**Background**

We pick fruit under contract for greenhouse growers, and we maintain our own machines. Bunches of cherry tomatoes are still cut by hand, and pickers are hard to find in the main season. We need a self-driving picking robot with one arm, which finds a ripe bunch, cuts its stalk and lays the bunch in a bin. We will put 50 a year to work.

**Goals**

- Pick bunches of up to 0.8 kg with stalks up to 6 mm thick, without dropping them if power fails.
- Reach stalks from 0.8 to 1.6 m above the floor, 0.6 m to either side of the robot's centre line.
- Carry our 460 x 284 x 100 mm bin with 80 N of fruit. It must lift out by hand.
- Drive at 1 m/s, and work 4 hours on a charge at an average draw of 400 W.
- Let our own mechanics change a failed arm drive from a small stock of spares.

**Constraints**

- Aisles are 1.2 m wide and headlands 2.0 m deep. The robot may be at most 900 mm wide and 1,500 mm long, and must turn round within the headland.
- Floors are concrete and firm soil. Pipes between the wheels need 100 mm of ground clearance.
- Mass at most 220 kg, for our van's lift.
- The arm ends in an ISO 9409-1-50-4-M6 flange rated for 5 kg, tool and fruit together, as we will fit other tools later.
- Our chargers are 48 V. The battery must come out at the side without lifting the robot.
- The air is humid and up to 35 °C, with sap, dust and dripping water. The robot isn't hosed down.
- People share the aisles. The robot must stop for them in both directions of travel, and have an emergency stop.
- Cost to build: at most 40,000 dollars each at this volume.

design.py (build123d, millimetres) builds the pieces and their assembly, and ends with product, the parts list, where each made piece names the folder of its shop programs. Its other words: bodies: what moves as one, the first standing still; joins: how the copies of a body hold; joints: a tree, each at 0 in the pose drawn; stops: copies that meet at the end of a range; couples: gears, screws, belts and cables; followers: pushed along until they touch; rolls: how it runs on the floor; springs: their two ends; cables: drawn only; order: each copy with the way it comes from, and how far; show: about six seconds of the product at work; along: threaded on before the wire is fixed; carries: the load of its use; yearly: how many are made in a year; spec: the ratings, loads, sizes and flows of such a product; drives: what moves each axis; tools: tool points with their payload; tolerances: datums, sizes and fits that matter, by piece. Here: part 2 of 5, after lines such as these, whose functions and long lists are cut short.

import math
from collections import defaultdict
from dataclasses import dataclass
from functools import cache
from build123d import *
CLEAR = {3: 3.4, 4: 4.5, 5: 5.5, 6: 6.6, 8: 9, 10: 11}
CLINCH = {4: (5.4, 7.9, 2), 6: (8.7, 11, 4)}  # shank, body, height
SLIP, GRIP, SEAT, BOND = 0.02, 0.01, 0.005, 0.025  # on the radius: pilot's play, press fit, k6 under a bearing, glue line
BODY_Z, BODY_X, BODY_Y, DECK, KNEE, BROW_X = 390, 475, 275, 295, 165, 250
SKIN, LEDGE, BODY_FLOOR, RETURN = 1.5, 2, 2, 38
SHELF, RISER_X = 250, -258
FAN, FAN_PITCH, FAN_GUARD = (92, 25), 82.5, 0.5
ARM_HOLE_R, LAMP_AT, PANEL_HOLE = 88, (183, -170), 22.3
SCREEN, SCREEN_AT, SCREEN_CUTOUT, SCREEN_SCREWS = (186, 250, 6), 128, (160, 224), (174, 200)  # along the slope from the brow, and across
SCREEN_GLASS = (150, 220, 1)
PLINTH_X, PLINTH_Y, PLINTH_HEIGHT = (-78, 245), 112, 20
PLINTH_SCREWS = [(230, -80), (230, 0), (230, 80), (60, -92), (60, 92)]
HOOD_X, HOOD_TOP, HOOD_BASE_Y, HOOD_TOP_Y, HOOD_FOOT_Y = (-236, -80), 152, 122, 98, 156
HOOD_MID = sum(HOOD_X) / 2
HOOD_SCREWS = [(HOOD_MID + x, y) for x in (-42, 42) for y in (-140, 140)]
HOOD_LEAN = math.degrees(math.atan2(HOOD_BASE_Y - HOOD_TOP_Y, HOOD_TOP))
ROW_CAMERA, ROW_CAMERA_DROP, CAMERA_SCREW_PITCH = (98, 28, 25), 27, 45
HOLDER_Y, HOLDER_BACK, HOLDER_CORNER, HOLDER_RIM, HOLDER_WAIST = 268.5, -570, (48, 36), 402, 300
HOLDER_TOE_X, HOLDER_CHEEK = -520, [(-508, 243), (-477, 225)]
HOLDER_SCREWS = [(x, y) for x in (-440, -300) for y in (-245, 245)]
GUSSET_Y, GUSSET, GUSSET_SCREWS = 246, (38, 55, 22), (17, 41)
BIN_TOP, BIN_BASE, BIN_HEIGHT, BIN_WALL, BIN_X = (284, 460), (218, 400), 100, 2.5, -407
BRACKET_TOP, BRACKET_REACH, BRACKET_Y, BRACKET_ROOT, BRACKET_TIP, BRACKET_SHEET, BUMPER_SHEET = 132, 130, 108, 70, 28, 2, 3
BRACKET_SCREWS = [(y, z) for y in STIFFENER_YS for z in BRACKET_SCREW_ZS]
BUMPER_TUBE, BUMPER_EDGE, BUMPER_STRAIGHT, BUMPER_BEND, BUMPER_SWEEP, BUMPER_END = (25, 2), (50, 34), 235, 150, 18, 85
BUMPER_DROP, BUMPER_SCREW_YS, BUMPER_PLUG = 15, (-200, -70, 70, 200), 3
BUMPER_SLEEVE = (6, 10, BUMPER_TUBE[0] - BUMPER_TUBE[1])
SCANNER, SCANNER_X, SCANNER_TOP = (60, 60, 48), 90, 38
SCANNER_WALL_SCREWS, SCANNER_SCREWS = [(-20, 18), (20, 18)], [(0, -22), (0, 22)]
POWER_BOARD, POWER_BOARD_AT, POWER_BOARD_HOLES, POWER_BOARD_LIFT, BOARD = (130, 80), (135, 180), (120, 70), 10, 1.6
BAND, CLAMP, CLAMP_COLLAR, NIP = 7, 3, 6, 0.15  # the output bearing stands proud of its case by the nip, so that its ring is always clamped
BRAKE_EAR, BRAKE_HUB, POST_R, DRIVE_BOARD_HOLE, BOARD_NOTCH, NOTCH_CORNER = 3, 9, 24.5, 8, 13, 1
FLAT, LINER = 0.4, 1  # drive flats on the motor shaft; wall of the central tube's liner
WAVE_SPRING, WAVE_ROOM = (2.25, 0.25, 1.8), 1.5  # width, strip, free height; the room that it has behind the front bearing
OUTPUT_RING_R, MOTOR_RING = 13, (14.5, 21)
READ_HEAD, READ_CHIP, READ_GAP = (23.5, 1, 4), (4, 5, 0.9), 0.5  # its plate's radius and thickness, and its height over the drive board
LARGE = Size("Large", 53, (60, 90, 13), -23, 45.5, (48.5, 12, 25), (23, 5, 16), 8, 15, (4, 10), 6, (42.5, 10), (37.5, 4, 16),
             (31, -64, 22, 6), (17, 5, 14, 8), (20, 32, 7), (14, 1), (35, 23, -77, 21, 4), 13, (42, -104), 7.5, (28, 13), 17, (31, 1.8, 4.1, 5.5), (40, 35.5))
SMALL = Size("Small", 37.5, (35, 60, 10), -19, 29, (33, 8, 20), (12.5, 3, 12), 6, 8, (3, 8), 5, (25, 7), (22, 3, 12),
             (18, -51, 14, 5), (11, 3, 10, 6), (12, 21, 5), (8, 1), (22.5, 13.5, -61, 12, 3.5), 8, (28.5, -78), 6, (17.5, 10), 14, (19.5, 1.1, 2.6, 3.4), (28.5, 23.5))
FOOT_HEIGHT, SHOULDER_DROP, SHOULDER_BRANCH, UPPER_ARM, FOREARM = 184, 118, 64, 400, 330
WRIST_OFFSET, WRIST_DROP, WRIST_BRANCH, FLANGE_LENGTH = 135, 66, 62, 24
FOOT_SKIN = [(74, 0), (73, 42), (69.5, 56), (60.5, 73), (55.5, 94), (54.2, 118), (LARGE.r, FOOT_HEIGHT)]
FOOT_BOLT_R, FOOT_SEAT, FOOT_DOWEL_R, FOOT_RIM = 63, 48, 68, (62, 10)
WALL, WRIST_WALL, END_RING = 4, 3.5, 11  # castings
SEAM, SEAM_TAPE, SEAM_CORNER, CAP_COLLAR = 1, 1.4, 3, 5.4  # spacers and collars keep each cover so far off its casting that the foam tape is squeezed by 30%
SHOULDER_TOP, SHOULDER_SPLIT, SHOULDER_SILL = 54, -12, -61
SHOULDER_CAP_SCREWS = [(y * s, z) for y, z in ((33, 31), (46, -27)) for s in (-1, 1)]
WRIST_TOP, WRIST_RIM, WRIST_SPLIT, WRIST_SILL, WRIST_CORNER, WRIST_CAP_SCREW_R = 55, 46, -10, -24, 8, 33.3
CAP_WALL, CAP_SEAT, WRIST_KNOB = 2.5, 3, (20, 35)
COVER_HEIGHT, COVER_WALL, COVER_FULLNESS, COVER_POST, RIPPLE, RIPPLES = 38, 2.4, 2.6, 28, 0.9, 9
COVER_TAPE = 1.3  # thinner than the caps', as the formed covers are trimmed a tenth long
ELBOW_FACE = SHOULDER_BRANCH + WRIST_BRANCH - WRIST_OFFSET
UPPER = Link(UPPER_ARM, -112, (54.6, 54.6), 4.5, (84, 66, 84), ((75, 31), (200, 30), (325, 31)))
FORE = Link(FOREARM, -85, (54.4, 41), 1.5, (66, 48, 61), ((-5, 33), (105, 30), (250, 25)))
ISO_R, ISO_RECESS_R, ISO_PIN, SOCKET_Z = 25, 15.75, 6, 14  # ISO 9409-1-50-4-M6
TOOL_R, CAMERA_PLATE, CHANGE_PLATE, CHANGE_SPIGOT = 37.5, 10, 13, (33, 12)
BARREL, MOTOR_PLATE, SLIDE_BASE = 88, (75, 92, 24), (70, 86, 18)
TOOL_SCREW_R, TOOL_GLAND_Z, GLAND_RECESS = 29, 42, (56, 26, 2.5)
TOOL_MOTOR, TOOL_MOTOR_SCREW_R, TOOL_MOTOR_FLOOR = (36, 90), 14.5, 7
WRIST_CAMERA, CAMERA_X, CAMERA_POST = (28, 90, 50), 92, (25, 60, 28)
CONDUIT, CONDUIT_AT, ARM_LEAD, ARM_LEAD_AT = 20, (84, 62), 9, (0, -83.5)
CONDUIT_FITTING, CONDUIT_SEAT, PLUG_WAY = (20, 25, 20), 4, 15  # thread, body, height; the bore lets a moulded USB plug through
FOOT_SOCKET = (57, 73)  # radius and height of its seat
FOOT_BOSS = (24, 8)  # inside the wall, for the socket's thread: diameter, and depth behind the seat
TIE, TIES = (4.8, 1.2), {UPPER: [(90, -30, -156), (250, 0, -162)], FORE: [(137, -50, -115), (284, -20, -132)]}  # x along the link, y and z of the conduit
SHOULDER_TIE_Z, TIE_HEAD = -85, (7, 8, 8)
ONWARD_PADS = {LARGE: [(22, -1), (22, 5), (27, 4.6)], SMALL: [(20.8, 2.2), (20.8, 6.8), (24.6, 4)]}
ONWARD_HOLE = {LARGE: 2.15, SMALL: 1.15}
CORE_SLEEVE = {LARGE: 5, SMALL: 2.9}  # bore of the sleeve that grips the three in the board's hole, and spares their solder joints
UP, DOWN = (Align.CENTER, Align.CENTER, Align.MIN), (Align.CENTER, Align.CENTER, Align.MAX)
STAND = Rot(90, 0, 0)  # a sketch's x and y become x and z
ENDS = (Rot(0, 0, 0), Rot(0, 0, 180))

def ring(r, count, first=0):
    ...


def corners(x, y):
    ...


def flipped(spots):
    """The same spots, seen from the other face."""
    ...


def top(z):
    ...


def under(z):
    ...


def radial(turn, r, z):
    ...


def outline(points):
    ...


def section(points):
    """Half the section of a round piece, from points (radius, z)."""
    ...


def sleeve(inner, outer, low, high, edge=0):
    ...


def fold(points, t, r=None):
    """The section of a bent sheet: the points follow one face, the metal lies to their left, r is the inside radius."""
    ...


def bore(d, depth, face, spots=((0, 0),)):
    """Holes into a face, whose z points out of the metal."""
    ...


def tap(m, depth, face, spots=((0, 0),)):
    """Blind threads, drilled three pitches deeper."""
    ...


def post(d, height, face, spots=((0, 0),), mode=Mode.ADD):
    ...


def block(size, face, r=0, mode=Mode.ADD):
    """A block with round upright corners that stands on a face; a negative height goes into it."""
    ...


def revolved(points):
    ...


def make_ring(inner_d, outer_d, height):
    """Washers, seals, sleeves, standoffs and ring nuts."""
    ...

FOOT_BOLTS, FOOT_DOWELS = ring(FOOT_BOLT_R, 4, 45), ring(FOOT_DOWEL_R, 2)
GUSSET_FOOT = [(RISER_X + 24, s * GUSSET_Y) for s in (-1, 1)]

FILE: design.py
def make_fan():
    size, depth = FAN
    with BuildPart() as p:
        block((size, size, depth), top(0), 6)
        bore(size - 4, depth, top(depth))
        post(34, depth - 2, top(1))
        with Locations(top(2.5)), PolarLocations(size / 4 + 6, 4, 45):
            Box(size / 2 - 13, 4, 3)
        with Locations(top(depth / 2 + 2)), PolarLocations(28, 7):
            Box(27, 21, 1.2, rotation=(35, 0, 0))
        bore(CLEAR[4], depth, top(depth), corners(FAN_PITCH, FAN_PITCH))
    return p.part


def make_fan_guard():
    with BuildPart() as p:
        with BuildSketch() as guard:
            RectangleRounded(FAN[0], FAN[0], 6)
            for r in range(FAN[0] // 2 - 2, 16, -7):
                Circle(r, mode=Mode.SUBTRACT)
                Circle(r - 5.5)
            for turn in (-45, 45):
                Rectangle(FAN[0], 4, rotation=turn)
        extrude(guard.sketch, FAN_GUARD)
        bore(CLEAR[4], FAN_GUARD, top(FAN_GUARD), corners(FAN_PITCH, FAN_PITCH))
    return p.part


def make_screen():
    with BuildPart() as p:
        block(SCREEN, top(0), 6)
        block((SCREEN_CUTOUT[0] - 2, SCREEN_CUTOUT[1] - 2, -34), top(0), 4)
        block((*(size + 2.4 for size in SCREEN_GLASS[:2]), -SCREEN_GLASS[2]), top(SCREEN[2]), mode=Mode.SUBTRACT)
        bore(3, 5, under(0), corners(*SCREEN_SCREWS))
    return p.part


def make_screen_glass():
    with BuildPart() as p:
        Box(*SCREEN_GLASS, align=UP)
    return p.part


def make_panel_part(head, depth=32):
    """A part for a 22 mm panel hole, with that profile above the panel."""
    return revolved([*head, (11, 0), (11, -14), (9.5, -14), (9.5, -depth), (0, -depth)])


def make_stop_button():
    return make_panel_part([(0, 34), (12, 33), (19, 29), (20, 21), (12, 19), (12, 10), (15, 9), (15, 0)], 45)


def make_button():
    return make_panel_part([(0, 10), (9, 9.5), (11, 8), (14, 7), (14.5, 0)])


def make_key_switch():
    with BuildPart() as p:
        add(make_panel_part([(0, 3), (12, 3), (13, 0)]))
        block((9, 2, -3), top(3), mode=Mode.SUBTRACT)
    return p.part


def make_charge_socket():
    return make_panel_part([(0, 26), (15, 26, 1.5), (15, 12), (12, 12), (12, 4), (16, 4), (16, 0)])


def make_isolator():
    with BuildPart() as p:
        add(make_panel_part([(0, 12), (20, 12, 2), (20, 0)], 50))
        block((40, 10, 14), top(12), 3)
    return p.part


def make_lamp_base():
    return make_panel_part([(0, 26), (25, 26), (25, 0)], 18)


def make_lamp_dome():
    with BuildPart() as p:
        Cylinder(25, 36, align=UP)
        fillet(p.edges().sort_by(Axis.Z)[-1], 22)
    return p.part


def make_deck_cover():
    """The raised cover round the arm's foot; z = 0 is the deck."""
    (x0, x1), y, h = PLINTH_X, PLINTH_Y, PLINTH_HEIGHT
    with BuildPart() as p:
        extrude(Plane.YZ.offset(x0) * fold([(y, 0.5), (y, h), (-y, h), (-y, 0.5)], SKIN), x1 - x0 - 4, dir=(1, 0, 0))
        extrude(STAND * fold([(x1, 0.5), (x1, h), (x1 - 10, h)], SKIN), y - 4, both=True)
        bore(2 * ARM_HOLE_R, SKIN, top(h))
        bore(CONDUIT + 4, SKIN, top(h), [CONDUIT_AT])
        bore(CLEAR[4], SKIN, top(h), PLINTH_SCREWS)
    return p.part


def on_hood(side):
    """Where a row camera looks out of the hood; the hood's origin is on the deck, under its middle."""
    return Rot(0, 0, 90 + 90 * side) * Pos(0, -HOOD_TOP_Y, HOOD_TOP) * Rot(90 - HOOD_LEAN, 0, 0) * Pos(0, -ROW_CAMERA_DROP, 0)


HOOD_HEEL = HOOD_BASE_Y - SKIN * math.tan(math.radians(HOOD_LEAN))
HOOD_LINE = [(HOOD_FOOT_Y, SKIN), (HOOD_HEEL, SKIN), (HOOD_TOP_Y, HOOD_TOP), (-HOOD_TOP_Y, HOOD_TOP), (-HOOD_HEEL, SKIN), (-HOOD_FOOT_Y, SKIN)]
CAMERA_SCREWS = [(-CAMERA_SCREW_PITCH / 2, 0), (CAMERA_SCREW_PITCH / 2, 0)]


def make_hood():
    with BuildPart() as p:
        extrude(Plane.YZ * fold(HOOD_LINE, SKIN), (HOOD_X[1] - HOOD_X[0]) / 2, both=True)
        bore(CLEAR[4], SKIN, Pos(-HOOD_MID, 0, SKIN), HOOD_SCREWS)
        with BuildSketch(*[Plane(on_hood(s)) for s in (-1, 1)]):
            SlotOverall(ROW_CAMERA[0] + 2, ROW_CAMERA[1] + 2)
        extrude(amount=2 * SKIN, both=True, mode=Mode.SUBTRACT)
    return p.part


def make_hood_end():
    lean = math.tan(math.radians(HOOD_LEAN))
    y = lambda z: HOOD_BASE_Y - z * lean - SKIN / math.cos(math.radians(HOOD_LEAN)) - 0.02
    low, high = 4, HOOD_TOP - SKIN
    with BuildPart() as p:
        with BuildSketch() as plate:
            Polygon((-y(low), low), (y(low), low), (y(high), high), (-y(high), high), align=None)
            fillet(plate.vertices(), 2)
        extrude(amount=SKIN)
    return p.part


def make_camera_bridge():
    """Hangs under the hood's top and carries a camera on each leg"""
    face = on_hood(1) * top(1 - ROW_CAMERA[2])
    at, up = face.position, Plane(face).y_dir
    head, toe = at + up * ((HOOD_TOP - SKIN - at.Z) / up.Z), at - up * 14
    with BuildPart() as p:
        extrude(Plane.YZ * fold([(toe.Y, toe.Z), (head.Y, head.Z), (-head.Y, head.Z), (-toe.Y, toe.Z)], SKIN), 34, both=True)
        for s in (-1, 1):
            bore(CLEAR[3], SKIN, on_hood(s) * top(1 - ROW_CAMERA[2]), CAMERA_SCREWS)
    return p.part


def make_row_camera():
    length, height, depth = ROW_CAMERA
    with BuildPart() as p:
        with BuildSketch():
            SlotOverall(length, height)
        extrude(amount=depth)
        bore(13, 1, top(depth), [(-27, 0), (27, 0)])
        bore(6, 1, top(depth), [(-2, 0), (10, 0)])
        bore(3, 5, under(0), CAMERA_SCREWS)
    return p.part


HOLDER_FRONT = RISER_X


def make_holder_wall():
    """Sides and back of the bin holder."""
    x, y = HOLDER_BACK + HOLDER_CORNER[0], HOLDER_Y - HOLDER_CORNER[1]
    line = [(HOLDER_FRONT, HOLDER_Y), (x, HOLDER_Y), (HOLDER_BACK, y), (HOLDER_BACK, -y), (x, -HOLDER_Y), (HOLDER_FRONT, -HOLDER_Y)]
    cheek = [(x + 3, HOLDER_WAIST), (x + 3, SHELF + 20), *HOLDER_CHEEK, (HOLDER_CHEEK[-1][0], SHELF), (HOLDER_FRONT - 3, SHELF), (HOLDER_FRONT, SHELF + 3), (HOLDER_FRONT, HOLDER_WAIST)]
    with BuildPart() as p:
        extrude(top(HOLDER_WAIST) * fold(line, SKIN), HOLDER_RIM - HOLDER_WAIST, dir=(0, 0, 1))
        for s in (-1, 1):
            extrude(Pos(0, s * HOLDER_Y, 0) * STAND * outline(cheek), SKIN, dir=(0, -s, 0))
    return p.part


ON_HOLDER = Location(Plane((HOLDER_FRONT, 0, DECK), (0, 1, 0), (1, 0, 0)))
GUSSET_HOLES = [(s * GUSSET_Y, z) for s in (-1, 1) for z in GUSSET_SCREWS]


def make_holder_floor():
    """Sloped back, floor and front wall of the bin holder."""
    heel, toe, y = Vector(HOLDER_BACK + SKIN, 0, HOLDER_WAIST + 1), Vector(HOLDER_TOE_X, 0, SHELF), HOLDER_Y - SKIN
    ramp, run = Plane(toe, heel - toe, (heel - toe).cross(Vector(0, -1, 0))), (heel - toe).length
    with BuildPart() as p:
        extrude(STAND * fold([(heel.X, heel.Z), (toe.X, toe.Z), (HOLDER_FRONT, SHELF), (HOLDER_FRONT, HOLDER_RIM)], SKIN), y, both=True)
        for s in (-1, 1):
            extrude(ramp * outline([(4, s * y), (run + 1, s * (y - HOLDER_CORNER[1] - 2)), (run + 1, s * y)]), 2 * SKIN, both=True, mode=Mode.SUBTRACT)
        bore(CLEAR[4], SKIN, top(SHELF + SKIN), HOLDER_SCREWS)
        bore(CLINCH[4][0], SKIN, ON_HOLDER, GUSSET_HOLES)
    return p.part


def make_holder_bracket():
    """Ties the holder's front wall to the deck; its origin is their corner."""
    reach, height, width = GUSSET
    with BuildPart() as p:
        extrude(STAND * fold([(0, height), (0, 0), (reach, 0)], 2), width / 2, both=True)
        bore(CLEAR[4], 2, top(2), [(GUSSET_FOOT[0][0] - HOLDER_FRONT, 0)])
        bore(CLEAR[4], 2, Location(Plane((2, 0, 0), (0, 1, 0), (1, 0, 0))), [(0, z) for z in GUSSET_SCREWS])
    return p.part


def make_bin():
    with BuildPart() as p:
        for inset, floor, mode in ((0, 0, Mode.ADD), (BIN_WALL, BIN_WALL, Mode.SUBTRACT)):
            for size, z in ((BIN_BASE, floor), ([v - 10 for v in BIN_TOP], BIN_HEIGHT)):
                with BuildSketch(Plane.XY.offset(z)):
                    RectangleRounded(size[0] - 2 * inset, size[1] - 2 * inset, 14 - inset)
            loft(mode=mode)
            if mode == Mode.ADD:
                block((*BIN_TOP, -8), top(BIN_HEIGHT), 19)
        for x in (-80, 80):
            for s in (-1, 1):
                rib = [(s * (BIN_BASE[1] / 2 - 1), 1), (s * (BIN_TOP[1] / 2 - 6), BIN_HEIGHT - 2), (s * (BIN_TOP[1] / 2 - 11), BIN_HEIGHT - 2), (s * (BIN_BASE[1] / 2 - 6), 1)]
                extrude(Plane.YZ.offset(x) * outline(rib), 1.5, both=True)
    return p.part


def make_bumper_bracket():
    """Back, top and front of a tapered box, open below; x = 0 is the body's end wall and z = 0 its top."""
    t, x = BUMPER_SHEET, BRACKET_REACH
    with BuildPart() as p:
        extrude(STAND * fold([(x, -BRACKET_TIP), (x, 0), (0, 0), (0, -BRACKET_ROOT)], t), BRACKET_Y - t, both=True)
        bore(CLEAR[6], t, Location(Plane((t, 0, -BRACKET_TOP), (0, 1, 0), (1, 0, 0))), BRACKET_SCREWS)
        bore(CLEAR[5], t, Location(Plane((x, 0, -BUMPER_DROP), (0, 1, 0), (1, 0, 0))), [(y, 0) for y in BUMPER_SCREW_YS[1:-1]])
    return p.part


def make_bumper_cheek():
    """Closes a side of the bracket, and is welded to all three of its faces."""
    with BuildPart() as p:
        with BuildSketch() as plate:
            Polygon((0, 0), (0, -BRACKET_ROOT), (BRACKET_REACH, -BRACKET_TIP), (BRACKET_REACH, 0), align=None)
            fillet(plate.vertices().group_by(Axis.Y)[-1], 2 * BUMPER_SHEET)
        extrude(amount=BUMPER_SHEET)
    return p.part


def bumper_path():
    """The middle of the bumper's tube, which runs along y and sweeps back toward -x."""
    with BuildLine() as path:
        Line((0, -BUMPER_STRAIGHT), (0, BUMPER_STRAIGHT))
        for s in (-1, 1):
            bend = JernArc((0, s * BUMPER_STRAIGHT), (0, s), BUMPER_BEND, s * BUMPER_SWEEP)
            Line(bend @ 1, bend @ 1 + (bend % 1) * BUMPER_END)
    return Wire.combine(path.edges())[0]


def bumper_end():
    tip = bumper_path().vertices().sort_by(Axis.Y)[0]
    return Plane(tuple(tip), Vector(1, 0, 0).rotate(Axis.Z, -BUMPER_SWEEP), Vector(0, -1, 0).rotate(Axis.Z, -BUMPER_SWEEP))


def on_bumper(x):
    return Location(Plane((x, 0, 0), (0, 1, 0), (-1, 0, 0)))


def make_bumper_tube():
    size, wall = BUMPER_TUBE
    with BuildPart() as p:
        with BuildSketch(bumper_end()):
            Rectangle(size, size)
            Rectangle(size - 2 * wall, size - 2 * wall, mode=Mode.SUBTRACT)
        sweep(path=bumper_path())
        bore(CLEAR[5], size, on_bumper(-size / 2), [(y, 0) for y in BUMPER_SCREW_YS])
        bore(BUMPER_SLEEVE[1] + 0.5, wall, on_bumper(-size / 2), [(y, 0) for y in BUMPER_SCREW_YS])
    return p.part


def make_bumper_sleeve():
    return make_ring(*BUMPER_SLEEVE)


def make_safety_edge():
    (depth, height), back = BUMPER_EDGE, BUMPER_TUBE[0] / 2
    with BuildPart() as p:
        with BuildSketch(bumper_end()) as profile:
            with Locations((back + depth / 2, 0)):
                Rectangle(depth, height)
            fillet(profile.vertices().group_by(Axis.X)[-1], 9)
            with Locations((back + 15, height / 2), (back + 15, -height / 2)):
                Rectangle(2, 4, mode=Mode.SUBTRACT)
        sweep(path=bumper_path())
        bore(5, 12, on_bumper(back), [(y, 0) for y in BUMPER_SCREW_YS])
    return p.part


def make_scanner_bracket():
    """x = 0 is the body's end wall."""
    t = BRACKET_SHEET
    with BuildPart() as p:
        extrude(STAND * fold([(SCANNER_X + SCANNER[0] / 2, SCANNER_TOP + t), (0, SCANNER_TOP + t), (0, 6)], t), SCANNER[1] / 2 + 2, both=True)
        bore(CLEAR[3], t, Pos(SCANNER_X, 0, SCANNER_TOP + t), SCANNER_SCREWS)
        bore(CLEAR[4], t, Location(Plane((t, 0, 0), (0, 1, 0), (1, 0, 0))), SCANNER_WALL_SCREWS)
    return p.part


def make_scanner():
    """Hangs head down; z = 0 is its base."""
    with BuildPart() as p:
        block((*SCANNER[:2], -SCANNER[2]), top(0), 5)
        revolve(section([(0, -SCANNER[2]), (25, -SCANNER[2]), (21, -SCANNER[2] - 42, 2), (0, -SCANNER[2] - 42)]), Axis.Z)
        post(13, 22, Location(Plane((-SCANNER[0] / 2, 0, -22), (0, 1, 0), (-1, 0, 0))), [(-13, 0), (13, 0)])
        bore(3, 6, top(0), SCANNER_SCREWS)
    return p.part


# ---------------------------------------------------------------- joint cartridges

POSTS = ring(POST_R, 3, 90)


def shield_holes(s):
    return ring(s.shield_screw_r, 3, 30)


def spline_holes(s):
    return ring(s.spline_screws[0], 8)


def cup_holes(s):
    return ring(s.cup_screws[0], s.cup_screws[3])


def case_profile(s):
    seat, gear, pilot, (tail, back), floor_top = s.roller[1] / 2, s.spline[0] + 0.7, s.pilot_r - SLIP, s.tail, s.cup[1] + 1
    stator, shaft = s.stator[0] + BOND, s.journal_r + 1.5
    skirt = [(pilot - 0.5, s.head - 9.5), (pilot - 0.5, floor_top - 3), (tail, floor_top - 6)] if pilot - tail > 1 else [(tail, s.head - 9.5)]
    return [(seat, s.case_face, 0.4), (s.r, s.case_face, 0.4), (s.r, s.head, 0.4), (pilot, s.head), (pilot, s.head - 8), *skirt, (tail, back, 0.5), (stator, back, 0.4),
            (stator, s.stator[2]), (stator - 1.2, s.stator[2]), (stator - 1.2, s.floor), (shaft, s.floor), (shaft, s.cup[1]), (s.cup[2], s.cup[1]),
            (s.cup[2], floor_top, 0.3), (gear, floor_top), (gear, s.roller_foot), (seat, s.roller_foot)]


def hub_profile(s):
    tube, spigot, seat, pocket, recess = s.tube[0] / 2 + BOND, s.spigot_r - SLIP, s.roller[0] / 2, s.pocket_r, s.cup[0] + 1.4
    shoulder, roof = seat + 2.5, s.front_bearing + s.bearing[2] + WAVE_ROOM
    return [(tube, 2.5, 0.3), (spigot, 2.5, 0.5), (spigot, 0), (seat, 0, 0.5), (seat, s.roller_foot), (shoulder, s.roller_foot), (shoulder, s.roller_foot - 1),
            (s.spline[0], s.roller_foot - 1, 0.3), (s.spline[0], s.hub_foot, 0.3), (recess, s.hub_foot, 0.3), (recess, s.front_bearing), (pocket, s.front_bearing, 0.4),
            (pocket, roof), (pocket - 2, roof), (pocket - 2, roof + 1), (tube, roof + 1)]


def shaft_profile(s):
    r, way, nose, end = s.journal_r, s.tube[0] / 2 + 0.5, s.front_bearing + s.bearing[2], s.rings + 3
    rotor, stack, shoulder = s.rotor_seat_r - BOND, s.stator[2], s.rear_bearing + s.bearing[2]
    return [(way, nose), (r + SEAT, nose, 0.4), (r + SEAT, s.front_bearing), (r + 0.5 - BOND / 2, s.front_bearing, 0.2), (r + 0.5 - BOND / 2, s.wave_foot), (r + 1, s.wave_foot, 0.2), (r + 1, stack + 2),
            (rotor + 1.5, stack + 2), (rotor + 1.5, stack), (rotor, stack), (rotor, stack - s.stator[3] - 1, 0.4), (r + 1.3, stack - s.stator[3] - 1), (r + 1.3, shoulder),
            (r + SEAT, shoulder), (r + SEAT, s.shield_back - 0.5), (r - 0.25 - BOND, s.shield_back - 0.5), (r - 0.25 - BOND, end, 0.3), (way, end)]


def shaft_flats(s):
    """For wave generator and brake disc: distance from the axis, the shoulder at which it starts, and its open end."""
    return [(s.journal_r + 0.5 - FLAT, s.wave_foot, s.front_bearing), (s.journal_r - 0.25 - FLAT, s.shield_back - 0.5, s.rings + 3)]


def flat(x, a, b, mode):
    """What lies beyond a drive flat, between two heights."""
    block((1, 7, abs(b - a)), Pos(x + 0.5, 0, min(a, b)), mode=mode)


def shield_profile(s):
    pocket, pilot, (r, face) = s.pocket_r, s.stator[0] + BOND - GRIP, s.tail
    return [(pocket, face + 1, 0.4), (pilot, face + 1, 0.3), (pilot, face), (r, face, 0.3), (r, s.shield_back, 0.3), (pocket - 2, s.shield_back),
            (pocket - 2, s.rear_bearing), (pocket, s.rear_bearing)]


def outer_clamp_profile(s):
    """The collar inside the screws keeps it from dishing."""
    inner, collar, outer = s.roller[1] / 2 - 3.5, s.ring_screws[0] - 3.3, s.r - 1.5
    return [(inner, CLAMP_COLLAR - BAND, 0.3), (collar, CLAMP_COLLAR - BAND, 0.3), (collar, CLAMP - BAND), (outer, CLAMP - BAND, 0.3), (outer, -BAND, 0.3), (inner, -BAND, 0.3)]


def inner_clamp_profile(s):
    return sleeve(s.roller[0] / 2 + 0.05, s.roller[0] / 2 + 4, -BAND, 0, 0.3)


def make_joint_case(s):
    """Seats the crossed roller bearing, the flexspline and the stator."""
    with BuildPart() as p:
        revolve(section(case_profile(s)), Axis.Z)
        bore(CLEAR[3], s.case_face - s.head, top(s.case_face), s.ring_holes)
        tap(3, 8, top(s.case_face), s.clamp_holes)
        bore(SMALL.dowel[0], SMALL.dowel[1] / 2 + 2.5, under(s.head), flipped(s.clock_hole))
        bore(s.cup_screws[1], s.cup[1] - s.floor, top(s.cup[1]), cup_holes(s))
        bore(s.dowel[0], s.cup[1] - s.floor, top(s.cup[1]), s.cup_dowels)
        tap(3, 7, under(s.tail[1]), flipped(shield_holes(s)))
    return p.part


def make_output_hub(s):
    with BuildPart() as p:
        revolve(section(hub_profile(s)), Axis.Z)
        tap(s.link_screws[1], s.link_screws[2] - s.link_flange + 1, top(0), s.link_holes)
        bore(s.dowel[0], s.dowel[1] / 2 + 2.5, top(0), [(s.link_screws[0], 0)])
        bore(s.spline_screws[1], s.hub_flange, under(s.hub_foot), spline_holes(s))
    return p.part


def make_motor_shaft(s):
    with BuildPart() as p:
        revolve(section(shaft_profile(s)), Axis.Z)
        for spot in shaft_flats(s):
            flat(*spot, Mode.SUBTRACT)
    return p.part


def make_end_shield(s):
    with BuildPart() as p:
        revolve(section(shield_profile(s)), Axis.Z)
        bore(CLEAR[3], s.shield + 1, top(s.tail[1] + 1), shield_holes(s))
        bore(3, s.shield + 1, top(s.tail[1] + 1), POSTS)
        bore(s.lead[3], s.shield + 1, top(s.tail[1] + 1), [(-s.lead[0], 0)])
    return p.part


def make_outer_clamp(s):
    with BuildPart() as p:
        revolve(section(outer_clamp_profile(s)), Axis.Z)
        bore(CLEAR[3], CLAMP, top(CLAMP - BAND), [*s.ring_holes, *s.clamp_holes])
    return p.part


def make_inner_clamp(s):
    # The fitter faces it to its bearing, so that the link both clamps it and seats on the hub; here it has its nominal length
    return revolved(inner_clamp_profile(s))


def make_central_tube(s):
    return revolved(sleeve(s.tube[0] / 2 - s.tube[1], s.tube[0] / 2, s.rings, 2))


def make_tube_liner(s):
    r = s.tube[0] / 2 - s.tube[1]
    return revolved(sleeve(r - LINER, r - BOND, s.rings - 0.5, 4))


def make_lead_bush(s):
    return make_ring(s.lead[2], s.lead[3] + 0.3, s.shield + 2)


def make_cable_sleeve(s):
    return make_ring(CORE_SLEEVE[s], DRIVE_BOARD_HOLE + 0.3, BOARD + 1)


def make_wave_spring(s):
    """Loads the floating front bearing's outer ring; drawn free, about the middle of its room."""
    (width, t, free), r = WAVE_SPRING, s.pocket_r - 0.25
    rims = [Edge.make_spline([Vector(x, y, (free - t) / 2 * math.cos(math.pi * k / 6) - t / 2) for k, (x, y) in enumerate(ring(radius, 36))], periodic=True)
            for radius in (r - width, r)]
    with BuildPart() as p:
        add(Solid.extrude(Face.make_surface_from_curves(*rims), (0, 0, t)))
    return p.part


def make_roller_ring(s, outer):
    """A ring of the crossed roller bearing."""
    inner_r, outer_r, high, low = s.roller[0] / 2, s.roller[1] / 2, -BAND, s.roller_foot
    r, mid = (inner_r + outer_r) / 2 - 1 + 0.06 * outer, (high + low) / 2
    edge = outer_r if outer else inner_r
    return revolved([(edge, high), (r, high), (r, mid + 3), (r + 3, mid), (r, mid - 3), (r, low), (edge, low)])


def make_circular_spline(s):
    r, recess = s.cup[0] + 0.3, s.cup[0] + 1.4 - SLIP
    with BuildPart() as p:
        revolve(section([(r, s.hub_foot + 1.2), (recess, s.hub_foot + 1.2), (recess, s.hub_foot), (s.spline[0], s.hub_foot),
                         (s.spline[0], s.hub_foot - s.spline[1]), (r, s.hub_foot - s.spline[1])]), Axis.Z)
        bore(CLEAR[s.spline_screws[1]], s.spline[1], top(s.hub_foot), spline_holes(s))
    return p.part


def make_flexspline(s):
    """Made to order with a wider boss than the catalogue's, for the hollow motor shaft; the dowel holes are reamed together with the case."""
    r, low, boss, thick = s.cup
    boss, way = boss - SLIP, s.journal_r + 2.5
    with BuildPart() as p:
        revolve(section([(r - 0.7, s.hub_foot - 1), (r, s.hub_foot - 1), (r, low + 2), (boss, low + 2), (boss, low), (way, low), (way, low + thick),
                         (boss, low + thick), (boss, low + 2.7), (r - 0.7, low + 2.7)]), Axis.Z)
        bore(CLEAR[s.cup_screws[1]], thick, top(low + thick), cup_holes(s))
        bore(s.dowel[0], thick, top(low + thick), s.cup_dowels)
    return p.part


def make_wave_generator(s):
    """Its hub is bored to order, and lies between the shaft's shoulder and the front bearing."""
    r, seat, high, low, nose = s.cup[0] - 0.8, s.journal_r + 0.5, s.hub_foot - 1, s.hub_foot - s.spline[1], s.front_bearing - 0.1
    with BuildPart() as p:
        revolve(section([(seat, nose), (seat + 1, nose), (seat + 1, high), (r, high), (r, low), (seat + 4, low), (seat + 4, s.wave_foot), (seat, s.wave_foot)]), Axis.Z)
        flat(seat - FLAT + SLIP, s.wave_foot, high, Mode.ADD)
    return p.part


def make_stator(s):
    r, gap, high, length, turns = s.stator
    low = high - length
    return revolved([(gap, high), (gap + 1, high), (gap + 1, high + turns, 1), (r - 2, high + turns, 1), (r - 2, high), (r, high), (r, low), (r - 2, low),
                     (r - 2, low - turns, 1), (gap + 1, low - turns, 1), (gap + 1, low), (gap, low)])


def make_rotor(s):
    return revolved(sleeve(s.rotor_seat_r, s.stator[1] - 0.5, s.stator[2] - s.stator[3], s.stator[2]))


def make_brake(s):
    """Spring-applied brake: ears, and a magnet body with a slot for the disc."""
    (r, length), face, way = s.brake, s.shield_back, s.journal_r + 3
    with BuildPart() as p:
        revolve(section(sleeve(way, r, face - length, face)), Axis.Z)
        with BuildSketch(Plane.XY.offset(face)):
            with PolarLocations(POST_R - 4, 3, 90):
                SlotCenterToCenter(8, 7.6)
        extrude(amount=-BRAKE_EAR)
        revolve(section(sleeve(way, r - 2 if r < POST_R else POST_R - 4.5, face - 4.6, face - 2.4)), Axis.Z, mode=Mode.SUBTRACT)
        bore(7, length, top(face - BRAKE_EAR), POSTS)
        bore(CLEAR[3], BRAKE_EAR, top(face), POSTS)
    return p.part


def make_brake_disc(s):
    face, seat, hub = s.shield_back, s.journal_r - 0.25, s.journal_r + 2.5
    r = min(s.brake[0] - 2.5, POST_R - 5)
    with BuildPart() as p:
        revolve(section([(seat, face - 0.5), (hub, face - 0.5), (hub, face - 2.5), (r, face - 2.5), (r, face - 4.5), (hub, face - 4.5), (hub, face - BRAKE_HUB),
                         (seat, face - BRAKE_HUB)]), Axis.Z)
        flat(seat - FLAT + SLIP, face - BRAKE_HUB, face - 0.5, Mode.ADD)
    return p.part


def make_motor_encoder_ring(s):
    """Both rings have two tracks of 1.3 mm poles, whose field has died away at the other ring's chip. This one's hub stops on the brake disc's."""
    (inner, outer), seat, hub, high = MOTOR_RING, s.journal_r - 0.25, s.journal_r + 2.5, s.shield_back - s.brake[1] - 0.6
    return revolved([(seat, s.shield_back - BRAKE_HUB), (hub, s.shield_back - BRAKE_HUB), (hub, high), (outer, high), (outer, s.rings), (inner, s.rings),
                     (inner, s.rings + 3), (seat, s.rings + 3)])


def make_output_encoder_ring(s):
    return revolved(sleeve(s.tube[0] / 2 + BOND, OUTPUT_RING_R, s.rings, s.rings + 2.4))


def make_read_head():
    """A nonius chip under each ring; it plugs onto the drive board, which its three bosses hold off. z = 0 lies on the spacers."""
    r, t, height = READ_HEAD
    with BuildPart() as p:
        post(2 * r, t, under(0))
        post(6, height, under(0), flipped(POSTS))
        for x in (OUTPUT_RING_R - 3, -sum(MOTOR_RING) / 2):
            block(READ_CHIP, Pos(x, 0, 0))
        bore(DRIVE_BOARD_HOLE + 2, t, top(0))
        bore(CLEAR[3], height, top(0), POSTS)
    return p.part


def drive_board(s):
    r, foot = s.board_size
    with BuildPart() as p:
        Cylinder(r, BOARD, align=UP)
        block((2 * (r - foot), BOARD_NOTCH, BOARD), Pos(-r, 0, 0), NOTCH_CORNER, Mode.SUBTRACT)
        bore(DRIVE_BOARD_HOLE, BOARD, top(BOARD))
        bore(3.2, BOARD, top(BOARD), flipped(POSTS))
        bore(ONWARD_HOLE[s], BOARD, top(BOARD), ONWARD_PADS[s][:2])
    return p.part


def make_drive_board():
    return drive_board(LARGE)


def make_wrist_drive_board():
    return drive_board(SMALL)


def make_shaft_seal(s):
    return make_ring(2 * s.journal_r + 2, 2 * s.journal_r + 5, 4)


def make_output_seal(s):
    return make_ring(s.roller[0] + 8, s.roller[1] - 7, CLAMP)


def make_band(s):
    """Moulded to order. Its lip is drawn free, smaller than the clamp ring that it grips."""
    seat, lip = s.r - 1.5, s.r - 2.3
    return revolved([(lip, -BAND), (s.r, -BAND), (s.r, -0.3), (seat, -0.3), (seat, CLAMP - BAND), (lip, CLAMP - BAND)])


# ---------------------------------------------------------------- arm castings and covers

ACROSS = Location(Plane((0, 0, 0), (0, 0, -1), (1, 0, 0)))  # z along an elbow's branch, x toward its own output
ON_FOOT_SOCKET = radial(180, *FOOT_SOCKET)


def link_face(s, face):
    """The holes with which a link goes onto a cartridge's output."""
    bore(2 * s.spigot_r, s.link_flange, face)
    bore(CLEAR[s.link_screws[1]], s.link_flange, face, s.link_holes)
    bore(s.dowel[0] + 0.1, s.link_flange, face, [(s.link_screws[0], 0)])


def cartridge_seat(s, face):
    bore(2 * s.pilot_r, END_RING + 1, face)
    with Locations(face):
        Cone(s.pilot_r, s.pilot_r + 0.3, 0.3, align=DOWN, mode=Mode.SUBTRACT)
    tap(3, 7.5, face, s.ring_holes)
    bore(SMALL.dowel[0] + 0.1, SMALL.dowel[1] / 2 + 1, face, s.clock_hole)


def flange_room(s, r, low, face):
    """The room behind a link's flange, which leaves a pad for the screw heads."""
    roof = face - s.link_flange
    return revolved([(0, roof), (s.pad_r, roof), (s.pad_r + 1.5, roof + 1.5), (r, roof + 1.5, 3), (r, low), (0, low)])


@cache
def foot_skin():
    with BuildPart() as p:
        with BuildSketch(Plane.XZ):
            with BuildLine():
                Polyline(FOOT_SKIN[1], FOOT_SKIN[0], (0, 0), (0, FOOT_HEIGHT), FOOT_SKIN[-1], FOOT_SKIN[-2])
                Spline(*FOOT_SKIN[1:-1], tangents=((-0.03, 1), (-0.02, 1)))
            make_face()
        revolve(axis=Axis.Z)
        with BuildSketch(Plane.XY.offset(FOOT_SEAT)):  # scoops for the bolts
            with PolarLocations(FOOT_BOLT_R + 10, 4, 45):
                SlotCenterToCenter(20, 14.5)
        extrude(amount=62, taper=-1.5, mode=Mode.SUBTRACT)
    return p.part


@cache
def foot_room():
    roof = FOOT_HEIGHT - LARGE.link_flange
    wall = [(r - WALL - 0.8, z - 1) for r, z in FOOT_SKIN[1:-1]]
    with BuildPart() as p:
        revolve(section([(0, 0), (FOOT_RIM[0], 0), FOOT_RIM, (wall[0][0] + 0.5, FOOT_RIM[1] + 7), *wall, (LARGE.r - WALL, roof + 1.5, 3),
                         (LARGE.pad_r + 1.5, roof + 1.5), (LARGE.pad_r, roof), (0, roof)]), Axis.Z)
        with Locations(*[(x, y, 0) for x, y in FOOT_BOLTS]):
            Cylinder(12, 100, align=UP, mode=Mode.SUBTRACT)
        post(FOOT_BOSS[0], 30, ON_FOOT_SOCKET * top(-FOOT_BOSS[1]), mode=Mode.SUBTRACT)
    return p.part


def make_foot():
    with BuildPart() as p:
        add(foot_skin())
        add(foot_room(), mode=Mode.SUBTRACT)
        link_face(LARGE, top(FOOT_HEIGHT))
        bore(CLEAR[8], FOOT_SEAT, top(FOOT_SEAT), FOOT_BOLTS)
        bore(6.1, 8, under(0), FOOT_DOWELS)
        post(18, 20, ON_FOOT_SOCKET, mode=Mode.SUBTRACT)
        bore(12, 9, ON_FOOT_SOCKET)
    return p.part


def make_arm_socket():
    """M12 socket with its angled plug; z = 0 is the seat."""
    with BuildPart() as p:
        revolve(section([(0, 21), (7.5, 21, 2), (7.5, 4), (8.5, 4), (8.5, 0), (6, 0), (6, -8), (0, -8)]), Axis.Z)
        post(13, 28, top(13.5) * Rot(-90, 0, 0))
    return p.part


@cache
def elbow_skin(r, low, high, crown, branch, blend):
    """An upright barrel with a round crown, blended into a branch along x."""
    with BuildPart() as p:
        post(2 * r, high - low + 20, top(low - 20))
        fillet(p.edges().sort_by(Axis.Z)[-1], crown)
        before = p.part
        post(2 * r - 2, branch + 20, ACROSS)
        fillet([e for e in new_edges(before, combined=p.part) if e.geom_type == GeomType.BSPLINE], blend)
        split(bisect_by=Plane.XY.offset(low))
        split(bisect_by=Plane.YZ.offset(branch), keep=Keep.BOTTOM)
    return p.part


SHOULDER_END, WRIST_END = -SHOULDER_DROP - LARGE.head, -WRIST_DROP - SMALL.head
ON_SHOULDER_CAP = Location(Plane((SHOULDER_SPLIT, 0, 0), (0, -1, 0), (-1, 0, 0)))
WRIST_CAP_SCREWS = [p for a in (45, 100) for s in (-1, 1) for p in ring(WRIST_CAP_SCREW_R, 1, s * a)]


def shoulder_skin(stock=0):
    return elbow_skin(LARGE.r, SHOULDER_END - stock, SHOULDER_TOP, LARGE.r - 3, SHOULDER_BRANCH + stock, 10)


def shoulder_opening(gap=0):
    """What the cap takes from the shoulder."""
    with BuildPart() as p:
        Box(60, 140, 140, align=(Align.MAX, Align.CENTER, Align.MIN))
        if gap:  # the tape goes round the corner
            fillet(p.edges().filter_by(Axis.Y).group_by(Axis.X)[-1].sort_by(Axis.Z)[0], SEAM_CORNER - gap)
    return Pos(SHOULDER_SPLIT - gap, 0, SHOULDER_SILL + gap) * p.part


def hollow(r, low, high, crown):
    with BuildPart() as p:
        post(2 * r, high - low, top(low))
        fillet(p.edges().sort_by(Axis.Z)[-1], crown)
    return p.part


@cache
def shoulder_room():
    r = LARGE.r - WALL
    with BuildPart() as p:
        add(hollow(r, SHOULDER_END + END_RING, SHOULDER_TOP - WALL, r - 3))
        fillet(p.edges().sort_by(Axis.Z)[0], 2.5)
        add(ACROSS * flange_room(LARGE, r - 1, 0, SHOULDER_BRANCH))
        post(7.6, 12, ON_SHOULDER_CAP * top(-12), SHOULDER_CAP_SCREWS[2:], Mode.SUBTRACT)
        post(11, 12, ON_SHOULDER_CAP * top(-12), SHOULDER_CAP_SCREWS[:2], Mode.SUBTRACT)
    return p.part

def make_shoulder():
    """Holds the first joint, output down, and goes onto the second; the origin is where their axes cross."""
    with BuildPart() as p:
        add(shoulder_skin())
        add([shoulder_room(), shoulder_opening()], mode=Mode.SUBTRACT)
        cartridge_seat(LARGE, under(SHOULDER_END))
        link_face(LARGE, ACROSS * top(SHOULDER_BRANCH))
        tap(3, 6, ON_SHOULDER_CAP, SHOULDER_CAP_SCREWS)
    return p.part


def make_shoulder_cap():
    r, crown = LARGE.r, LARGE.r - 3
    outside = hollow(r, SHOULDER_END, SHOULDER_TOP, crown)
    with BuildPart() as p:
        add(outside)
        with BuildPart(mode=Mode.SUBTRACT):
            add(hollow(r - CAP_WALL, SHOULDER_END - 1, SHOULDER_TOP - CAP_WALL, crown - CAP_WALL))
            post(9, 40, ON_SHOULDER_CAP, SHOULDER_CAP_SCREWS, Mode.SUBTRACT)
        add(shoulder_opening(SEAM), mode=Mode.INTERSECT)
        post(CAP_COLLAR, SEAM, ON_SHOULDER_CAP, SHOULDER_CAP_SCREWS)
        bore(CLEAR[3], CAP_SEAT, ON_SHOULDER_CAP * top(CAP_SEAT), SHOULDER_CAP_SCREWS)
        post(6.2, 40, ON_SHOULDER_CAP * top(CAP_SEAT), SHOULDER_CAP_SCREWS, Mode.SUBTRACT)
        for turn in (-30, -15, 0, 15, 30):  # flutes
            with BuildLine(Plane.XZ.rotated((0, 0, 180 + turn))) as flute:
                Spline((r + 9, SHOULDER_SILL - 2), (r + 8.1, -25), (r + 8, 4), (r + 4.2, 24), (r - 4.5, 42), (r - 13, 53))
            with BuildSketch(Plane(flute.wire() @ 0, z_dir=flute.wire() % 0)):
                Circle(9)
            sweep(path=flute.wire(), mode=Mode.SUBTRACT)
    return p.part


def make_shoulder_cap_seal():
    """Like the other three, foam tape that is stuck along the seam; drawn free."""
    with BuildPart() as p:
        add(hollow(LARGE.r - 0.2, SHOULDER_END, SHOULDER_TOP - 0.2, LARGE.r - 3.2))
        add(hollow(LARGE.r - CAP_WALL, SHOULDER_END - 1, SHOULDER_TOP - CAP_WALL, LARGE.r - 3 - CAP_WALL), mode=Mode.SUBTRACT)
        add(shoulder_opening(), mode=Mode.INTERSECT)
        add(shoulder_opening(SEAM_TAPE), mode=Mode.SUBTRACT)
    return p.part


def wrist_skin(stock=0):
    return elbow_skin(SMALL.r, WRIST_END - stock, WRIST_TOP, 6, WRIST_BRANCH + stock, 8)


def wrist_opening(gap=0):
    """What the cap takes from a wrist housing: its top and its back."""
    with BuildPart() as p:
        with BuildSketch(Plane.XZ) as side:
            Polygon((-60, WRIST_SILL + gap), (WRIST_SPLIT - gap, WRIST_SILL + gap), (WRIST_SPLIT - gap, WRIST_RIM + gap), (60, WRIST_RIM + gap), (60, 100), (-60, 100), align=None)
            fillet(side.vertices().filter_by_position(Axis.X, -20, 0).sort_by(Axis.Y)[0], WRIST_CORNER - gap)
            if gap:
                fillet(side.vertices().filter_by_position(Axis.X, -20, 0).sort_by(Axis.Y)[-1], gap)
        extrude(amount=60, both=True)
    return p.part


@cache
def wrist_room():
    r = SMALL.r - WRIST_WALL
    with BuildPart() as p:
        post(2 * r, WRIST_TOP - WRIST_END - END_RING, top(WRIST_END + END_RING))
        fillet(p.edges().sort_by(Axis.Z)[0], 2)
        add(ACROSS * flange_room(SMALL, r - 1, 0, WRIST_BRANCH))
        post(7.8, 16, top(WRIST_RIM - 12), WRIST_CAP_SCREWS, Mode.SUBTRACT)
    return p.part


def make_wrist_housing():
    with BuildPart() as p:
        add(wrist_skin())
        add([wrist_room(), wrist_opening()], mode=Mode.SUBTRACT)
        cartridge_seat(SMALL, under(WRIST_END))
        link_face(SMALL, ACROSS * top(WRIST_BRANCH))
        tap(3, 6, top(WRIST_RIM), WRIST_CAP_SCREWS)
    return p.part


def make_wrist_cap():
    with BuildPart() as p:
        add(hollow(SMALL.r, WRIST_END, WRIST_TOP, 6))
        with BuildPart(mode=Mode.SUBTRACT):
            add(hollow(SMALL.r - CAP_WALL, WRIST_END - 1, WRIST_TOP - CAP_WALL, 3.5))
            post(8, 12, top(WRIST_RIM), WRIST_CAP_SCREWS, Mode.SUBTRACT)
        add(wrist_opening(SEAM), mode=Mode.INTERSECT)
        post(CAP_COLLAR, SEAM, top(WRIST_RIM), WRIST_CAP_SCREWS)
        bore(CLEAR[3], CAP_SEAT, top(WRIST_RIM + CAP_SEAT), WRIST_CAP_SCREWS)
        post(6, 12, top(WRIST_RIM + CAP_SEAT), WRIST_CAP_SCREWS, Mode.SUBTRACT)
    return p.part


def make_wrist_cap_seal():
    with BuildPart() as p:
        revolve(section(sleeve(SMALL.r - CAP_WALL, SMALL.r - 0.2, WRIST_END, WRIST_TOP)), Axis.Z)
        add(wrist_opening(), mode=Mode.INTERSECT)
        add(wrist_opening(SEAM_TAPE), mode=Mode.SUBTRACT)
        post(CAP_COLLAR, SEAM_TAPE, top(WRIST_RIM), WRIST_CAP_SCREWS, Mode.SUBTRACT)
    return p.part


def make_wrist_knob():
    d, height = WRIST_KNOB
    return revolved([(0, height), (d / 2, height, 4), (d / 2, height - d, 4), (d / 4, height - d), (d / 4, 4), (d / 2, 2), (d / 2, 0), (0, 0)])


def arch(x, w, h, n, ripple=0, shift=0, points=24):
    """A half section across x, w to each side and h high; n says how full it is. Its sides lean in for draft, and ripples run over its crown."""
    spots = []
    for k in range(points + 1):
        a = math.pi * k / points
        c, s = math.cos(a), math.sin(a) if k < points else 0
        reach, wave = (abs(c) ** n + s**n) ** (-1 / n), ripple * s**2 * math.cos(2 * RIPPLES * a + shift)
        spots.append(Vector(x, (w - min(0.05 * h, 0.3 * w) * reach * s) * reach * c + wave * c, h * reach * s + wave * s))
    return Wire([Edge.make_spline(spots, parameters=list(range(points + 1))), Edge.make_line(spots[-1], spots[0])])


def half_width(link, x):
    f = x / link.length
    return link.ends[0] + (link.ends[1] - link.ends[0]) * f - link.waist * (1 - math.cos(math.pi * f) ** 6)


def bar(link, wall=0):
    """The bar between a link's barrels, which sweeps up into each."""
    rows = []
    for k in range(25):
        x = link.length * k / 24
        lift = math.cos(math.pi * k / 24) ** 6
        high = link.rise[1] + (link.rise[0 if k < 12 else 2] - link.rise[1]) * lift
        rows.append(arch(x, half_width(link, x) - 1.2 * lift - wall, high - wall, 4))
    return top(link.rim) * Solid.make_loft(rows)


def barrels(link):
    """For each end of a link: its place, its cartridge's size, and the height of its face."""
    return [(0, LARGE, LARGE.head if link is UPPER else ELBOW_FACE), (link.length, *((LARGE, LARGE.head) if link is UPPER else (SMALL, SMALL.head)))]


def on_barrel(x, face):
    """Each cartridge turns its +x side toward the middle of its link."""
    return Pos(x, 0, face) * ENDS[x > 0]


@cache
def link_skin(link):
    with BuildPart() as p:
        add(bar(link))
        for (x, s, face), r in zip(barrels(link), link.ends):
            with Locations((x, 0, link.rim)):
                Cone(r, s.r, face - link.rim, align=UP)
    return p.part


def cover_screws(link):
    return [(x, s * y) for x, y in link.screws for s in (-1, 1)]


@cache
def link_room(link):
    with BuildPart() as p:
        add(bar(link, WALL))
        for (x, s, face), r in zip(barrels(link), link.ends):
            with Locations((x, 0, 0)):
                if face == s.head:
                    add(revolved([(0, link.rim), (r - WALL, link.rim), (s.r - WALL, face - END_RING - 3), (s.pilot_r - 2, face - END_RING), (0, face - END_RING)]))
                else:
                    add(flange_room(s, s.r - WALL, link.rim, face))
        for x, y in cover_screws(link):  # lugs for the cover's spacers
            with BuildSketch(Plane.XY.offset(link.rim)):
                with Locations((x, y + math.copysign(15, y))):
                    SlotCenterToCenter(30, 10, rotation=90)
            extrude(amount=6, mode=Mode.SUBTRACT)
    return p.part


def make_link(link):
    with BuildPart() as p:
        add(link_skin(link))
        add(link_room(link), mode=Mode.SUBTRACT)
        for x, s, face in barrels(link):
            (cartridge_seat if face == s.head else link_face)(s, on_barrel(x, face))
        bore(3, 6, under(link.rim), cover_screws(link))
    return p.part


def make_upper_arm():
    return make_link(UPPER)


def make_forearm():
    return make_link(FORE)


@cache
def cover_body(link, wall=0):
    """A link's cover as a solid, or the room inside it; z = 0 is its rim, and it rises toward +z."""
    n, high, rows = COVER_FULLNESS, COVER_HEIGHT - wall, []
    turns = [(math.sin(a), math.cos(a), high * (1 - math.cos(a) ** n) ** (1 / n)) for a in map(math.radians, (2.5, 8, 17, 28, 42, 57, 73))]
    dome = lambda x, way, r: [arch(x + way * (r - 0.05 * h) * c, r * s, h, n, points=6 * RIPPLES) for s, c, h in turns[::-way]]
    first, last = (r - 0.4 - wall for r in link.ends)
    rows += dome(0, -1, first)
    for k in range(23):
        x, f = link.length * k / 22, k / 22
        rows.append(arch(x, half_width(link, x) - 0.4 - wall, high, n, RIPPLE * min(1, 3 * math.sin(math.pi * f)), 2.2 * math.sin(5 * f), 6 * RIPPLES))
    rows += dome(link.length, 1, last)
    seat = COVER_POST + COVER_WALL - SEAM - wall
    with BuildPart() as p:
        add(Solid.make_loft(rows))
        for x, y in cover_screws(link):  # scoops for the screws
            with BuildSketch(Plane.XY.offset(seat)):
                with Locations((x, y + math.copysign(10, y))):
                    SlotCenterToCenter(20, 7.6 + wall, rotation=90)
            extrude(amount=14, taper=-38, mode=Mode.SUBTRACT)
    return p.part


def make_link_cover(link):
    with BuildPart() as p:
        add(cover_body(link))
        add(cover_body(link, COVER_WALL), mode=Mode.SUBTRACT)
        bore(CLEAR[3], 2 * COVER_WALL, top(COVER_POST + COVER_WALL), cover_screws(link))
    return p.part


def make_cover_seal(link):
    """z = 0 is the casting's rim."""
    outer, inner = (cover_body(link, wall).faces().filter_by(Plane.XY).sort_by(Axis.Z)[0] for wall in (0, COVER_WALL))
    with BuildPart() as p:
        extrude(outer, COVER_TAPE, dir=(0, 0, 1))
        extrude(inner, COVER_TAPE, dir=(0, 0, 1), mode=Mode.SUBTRACT)
    return p.part


def make_round_tie(r):
    """Drawn tight round a barrel or the conduit, with its head toward +x."""
    with BuildPart() as p:
        revolve(section(sleeve(r, r + TIE[1], -TIE[0] / 2, TIE[0] / 2)), Axis.Z)
        block(TIE_HEAD, Pos(r + TIE_HEAD[0] / 2, 0, -TIE_HEAD[2] / 2), 1)
    return p.part


def make_coupling(lead_d, d, length):
    """A mated pair of plugs in a lead, which runs along z; the lead is drawn through it, and their strain reliefs as part of the lead"""
    half = [(lead_d / 2 + 1, length / 2), (0.42 * d, 0.3 * length), (0.42 * d, 0.12 * length), (d / 2, 0.12 * length, 0.5)]
    return revolved([(lead_d / 2, length / 2), *half, *[(r, -z, *edge) for r, z, *edge in half[::-1]], (lead_d / 2, -length / 2)])


def make_cable_tie(link, x, y, z):
    """Drawn tight round a link, its cover and the conduit."""
    w, lift = half_width(link, x), math.cos(math.pi * x / link.length) ** 6
    high = link.rise[1] + (link.rise[0 if x < link.length / 2 else 2] - link.rise[1]) * (lift + 0.03)
    rows = [top(link.rim) * arch(x, w + 0.1, high + 0.1, 4), under(link.rim - SEAM) * arch(x, w + 0.4, COVER_HEIGHT + RIPPLE, COVER_FULLNESS)]
    spots = [(v.Y, v.Z) for row in rows for v in row.edges().sort_by(SortBy.LENGTH)[-1].positions([k / 30 for k in range(31)])]
    spots += [(y + a, z + b) for a, b in ring(CONDUIT / 2, 16)]
    loop = [min(spots)]
    while len(loop) < 2 or loop[-1] != loop[0]:
        (a, b), best = loop[-1], None
        for u, v in spots:
            if (u, v) != (a, b) and (best is None or (best[0] - a) * (v - b) < (best[1] - b) * (u - a)):
                best = (u, v)
        loop.append(best)
    with BuildPart() as p:
        with BuildSketch(Plane.YZ.offset(x)):
            Polygon(*loop[:-1], align=None)
            offset(amount=TIE[1], kind=Kind.INTERSECTION)
            Polygon(*loop[:-1], align=None, mode=Mode.SUBTRACT)
        extrude(amount=TIE[0] / 2, both=True)
    return p.part


def make_upper_arm_cover():
    return make_link_cover(UPPER)


def make_forearm_cover():
    return make_link_cover(FORE)


# ---------------------------------------------------------------- tool

ISO_HOLES, TOOL_SCREWS, TOOL_MOTOR_SCREWS = ring(ISO_R, 4, 45), ring(TOOL_SCREW_R, 4), ring(TOOL_MOTOR_SCREW_R, 4, 45)
TOOL_FLANGE = [(ISO_RECESS_R, FLANGE_LENGTH, 0.5), (TOOL_R, FLANGE_LENGTH, 1.5), (TOOL_R, 0, 0.5), (SMALL.spigot_r, 0, 0.4), (SMALL.spigot_r, SMALL.link_flange),
               (ISO_RECESS_R, SMALL.link_flange)]
QUICK_CHANGE = [(10, CHANGE_PLATE + CHANGE_SPIGOT[1], 0.5), (CHANGE_SPIGOT[0] - SLIP, CHANGE_PLATE + CHANGE_SPIGOT[1], 0.5), (CHANGE_SPIGOT[0] - SLIP, CHANGE_PLATE),
                (TOOL_R, CHANGE_PLATE, 0.5), (TOOL_R, 0, 0.5), (ISO_RECESS_R - SLIP, 0), (ISO_RECESS_R - SLIP, -CAMERA_PLATE - 4, 0.5), (10, -CAMERA_PLATE - 4, 0.5)]
BARREL_BORE_R = CHANGE_SPIGOT[0] - GLAND_RECESS[2]
TOOL_BARREL = [(23, BARREL, 0.5), (TOOL_R, BARREL, 0.5), (TOOL_R, 0, 0.5), (CHANGE_SPIGOT[0], 0, 0.5), (CHANGE_SPIGOT[0], CHANGE_SPIGOT[1] + 1),
               (BARREL_BORE_R, CHANGE_SPIGOT[1] + 1), (BARREL_BORE_R, BARREL - 13), (23, BARREL - 13)]
ON_GLAND, ON_GLAND_RECESS = radial(-90, TOOL_R - GLAND_RECESS[2], TOOL_GLAND_Z), radial(-90, TOOL_R, TOOL_GLAND_Z + (GLAND_RECESS[0] - GLAND_RECESS[1]) / 2)
BARREL_SCREW_TURNS, BARREL_SCREW_Z = (0, 90, 180, 270), 6.5
POST_SCREWS = [(0, -CAMERA_SCREW_PITCH / 2), (0, CAMERA_SCREW_PITCH / 2)]


def make_tool_flange():
    """ISO 9409-1-50-4-M6, with a socket for the tool's lead."""
    with BuildPart() as p:
        revolve(section(TOOL_FLANGE), Axis.Z)
        link_face(SMALL, under(0))
        tap(6, 12, top(FLANGE_LENGTH), ISO_HOLES)
        bore(ISO_PIN, 9, top(FLANGE_LENGTH), [(ISO_R, 0)])
        bore(8, TOOL_R - 12, radial(180, TOOL_R, SOCKET_Z))
    return p.part


def make_cable_socket():
    """M8 socket with its plug; z = 0 is the wall that it is screwed into."""
    return revolved([(2.6, 12), (4.5, 12), (4.5, 4), (5.5, 4), (5.5, 0), (4, 0), (4, -4.5), (2.6, -4.5)])


def make_conduit_fitting():
    """z = 0 is the plate that it is screwed into."""
    m, d, high = CONDUIT_FITTING
    return revolved([(CONDUIT / 2 + 0.6, high), (d / 2, high, 1), (d / 2, 0), (m / 2, 0), (m / 2, -9, 0.8), (PLUG_WAY / 2, -9), (PLUG_WAY / 2, CONDUIT_SEAT),
                     (CONDUIT / 2 + 0.6, CONDUIT_SEAT)])


def make_camera_plate():
    with BuildPart() as p:
        with BuildSketch() as plate:
            Circle(TOOL_R)
            Rectangle(CAMERA_X + CAMERA_POST[0] / 2 + 2, CAMERA_POST[1], align=(Align.MIN, Align.CENTER))
            fillet(plate.vertices().filter_by_position(Axis.X, 1, 200), 8)
        extrude(amount=CAMERA_PLATE)
        face = top(CAMERA_PLATE)
        bore(2 * ISO_RECESS_R, CAMERA_PLATE, face)
        bore(CLEAR[6], CAMERA_PLATE, face, ISO_HOLES)
        bore(ISO_PIN + 0.1, CAMERA_PLATE, face, [(ISO_R, 0)])
        bore(CLEAR[3], CAMERA_PLATE, face * Pos(CAMERA_X, 0), POST_SCREWS)
        bore(CONDUIT_FITTING[0], CAMERA_PLATE, face, [(CAMERA_X, 0)])
    return p.part


def make_camera_post():
    with BuildPart() as p:
        Box(*CAMERA_POST, align=UP)
        bore(CLEAR[3], CAMERA_POST[2], top(CAMERA_POST[2]), POST_SCREWS)
        bore(PLUG_WAY, CAMERA_POST[2], top(CAMERA_POST[2]))
    return p.part


def make_wrist_camera():
    with BuildPart() as p:
        block(WRIST_CAMERA, top(0), 8)
        bore(13, 1, top(WRIST_CAMERA[2]), [(0, -25), (0, 0), (0, 25)])
        bore(3, 8, under(0), POST_SCREWS)
    return p.part
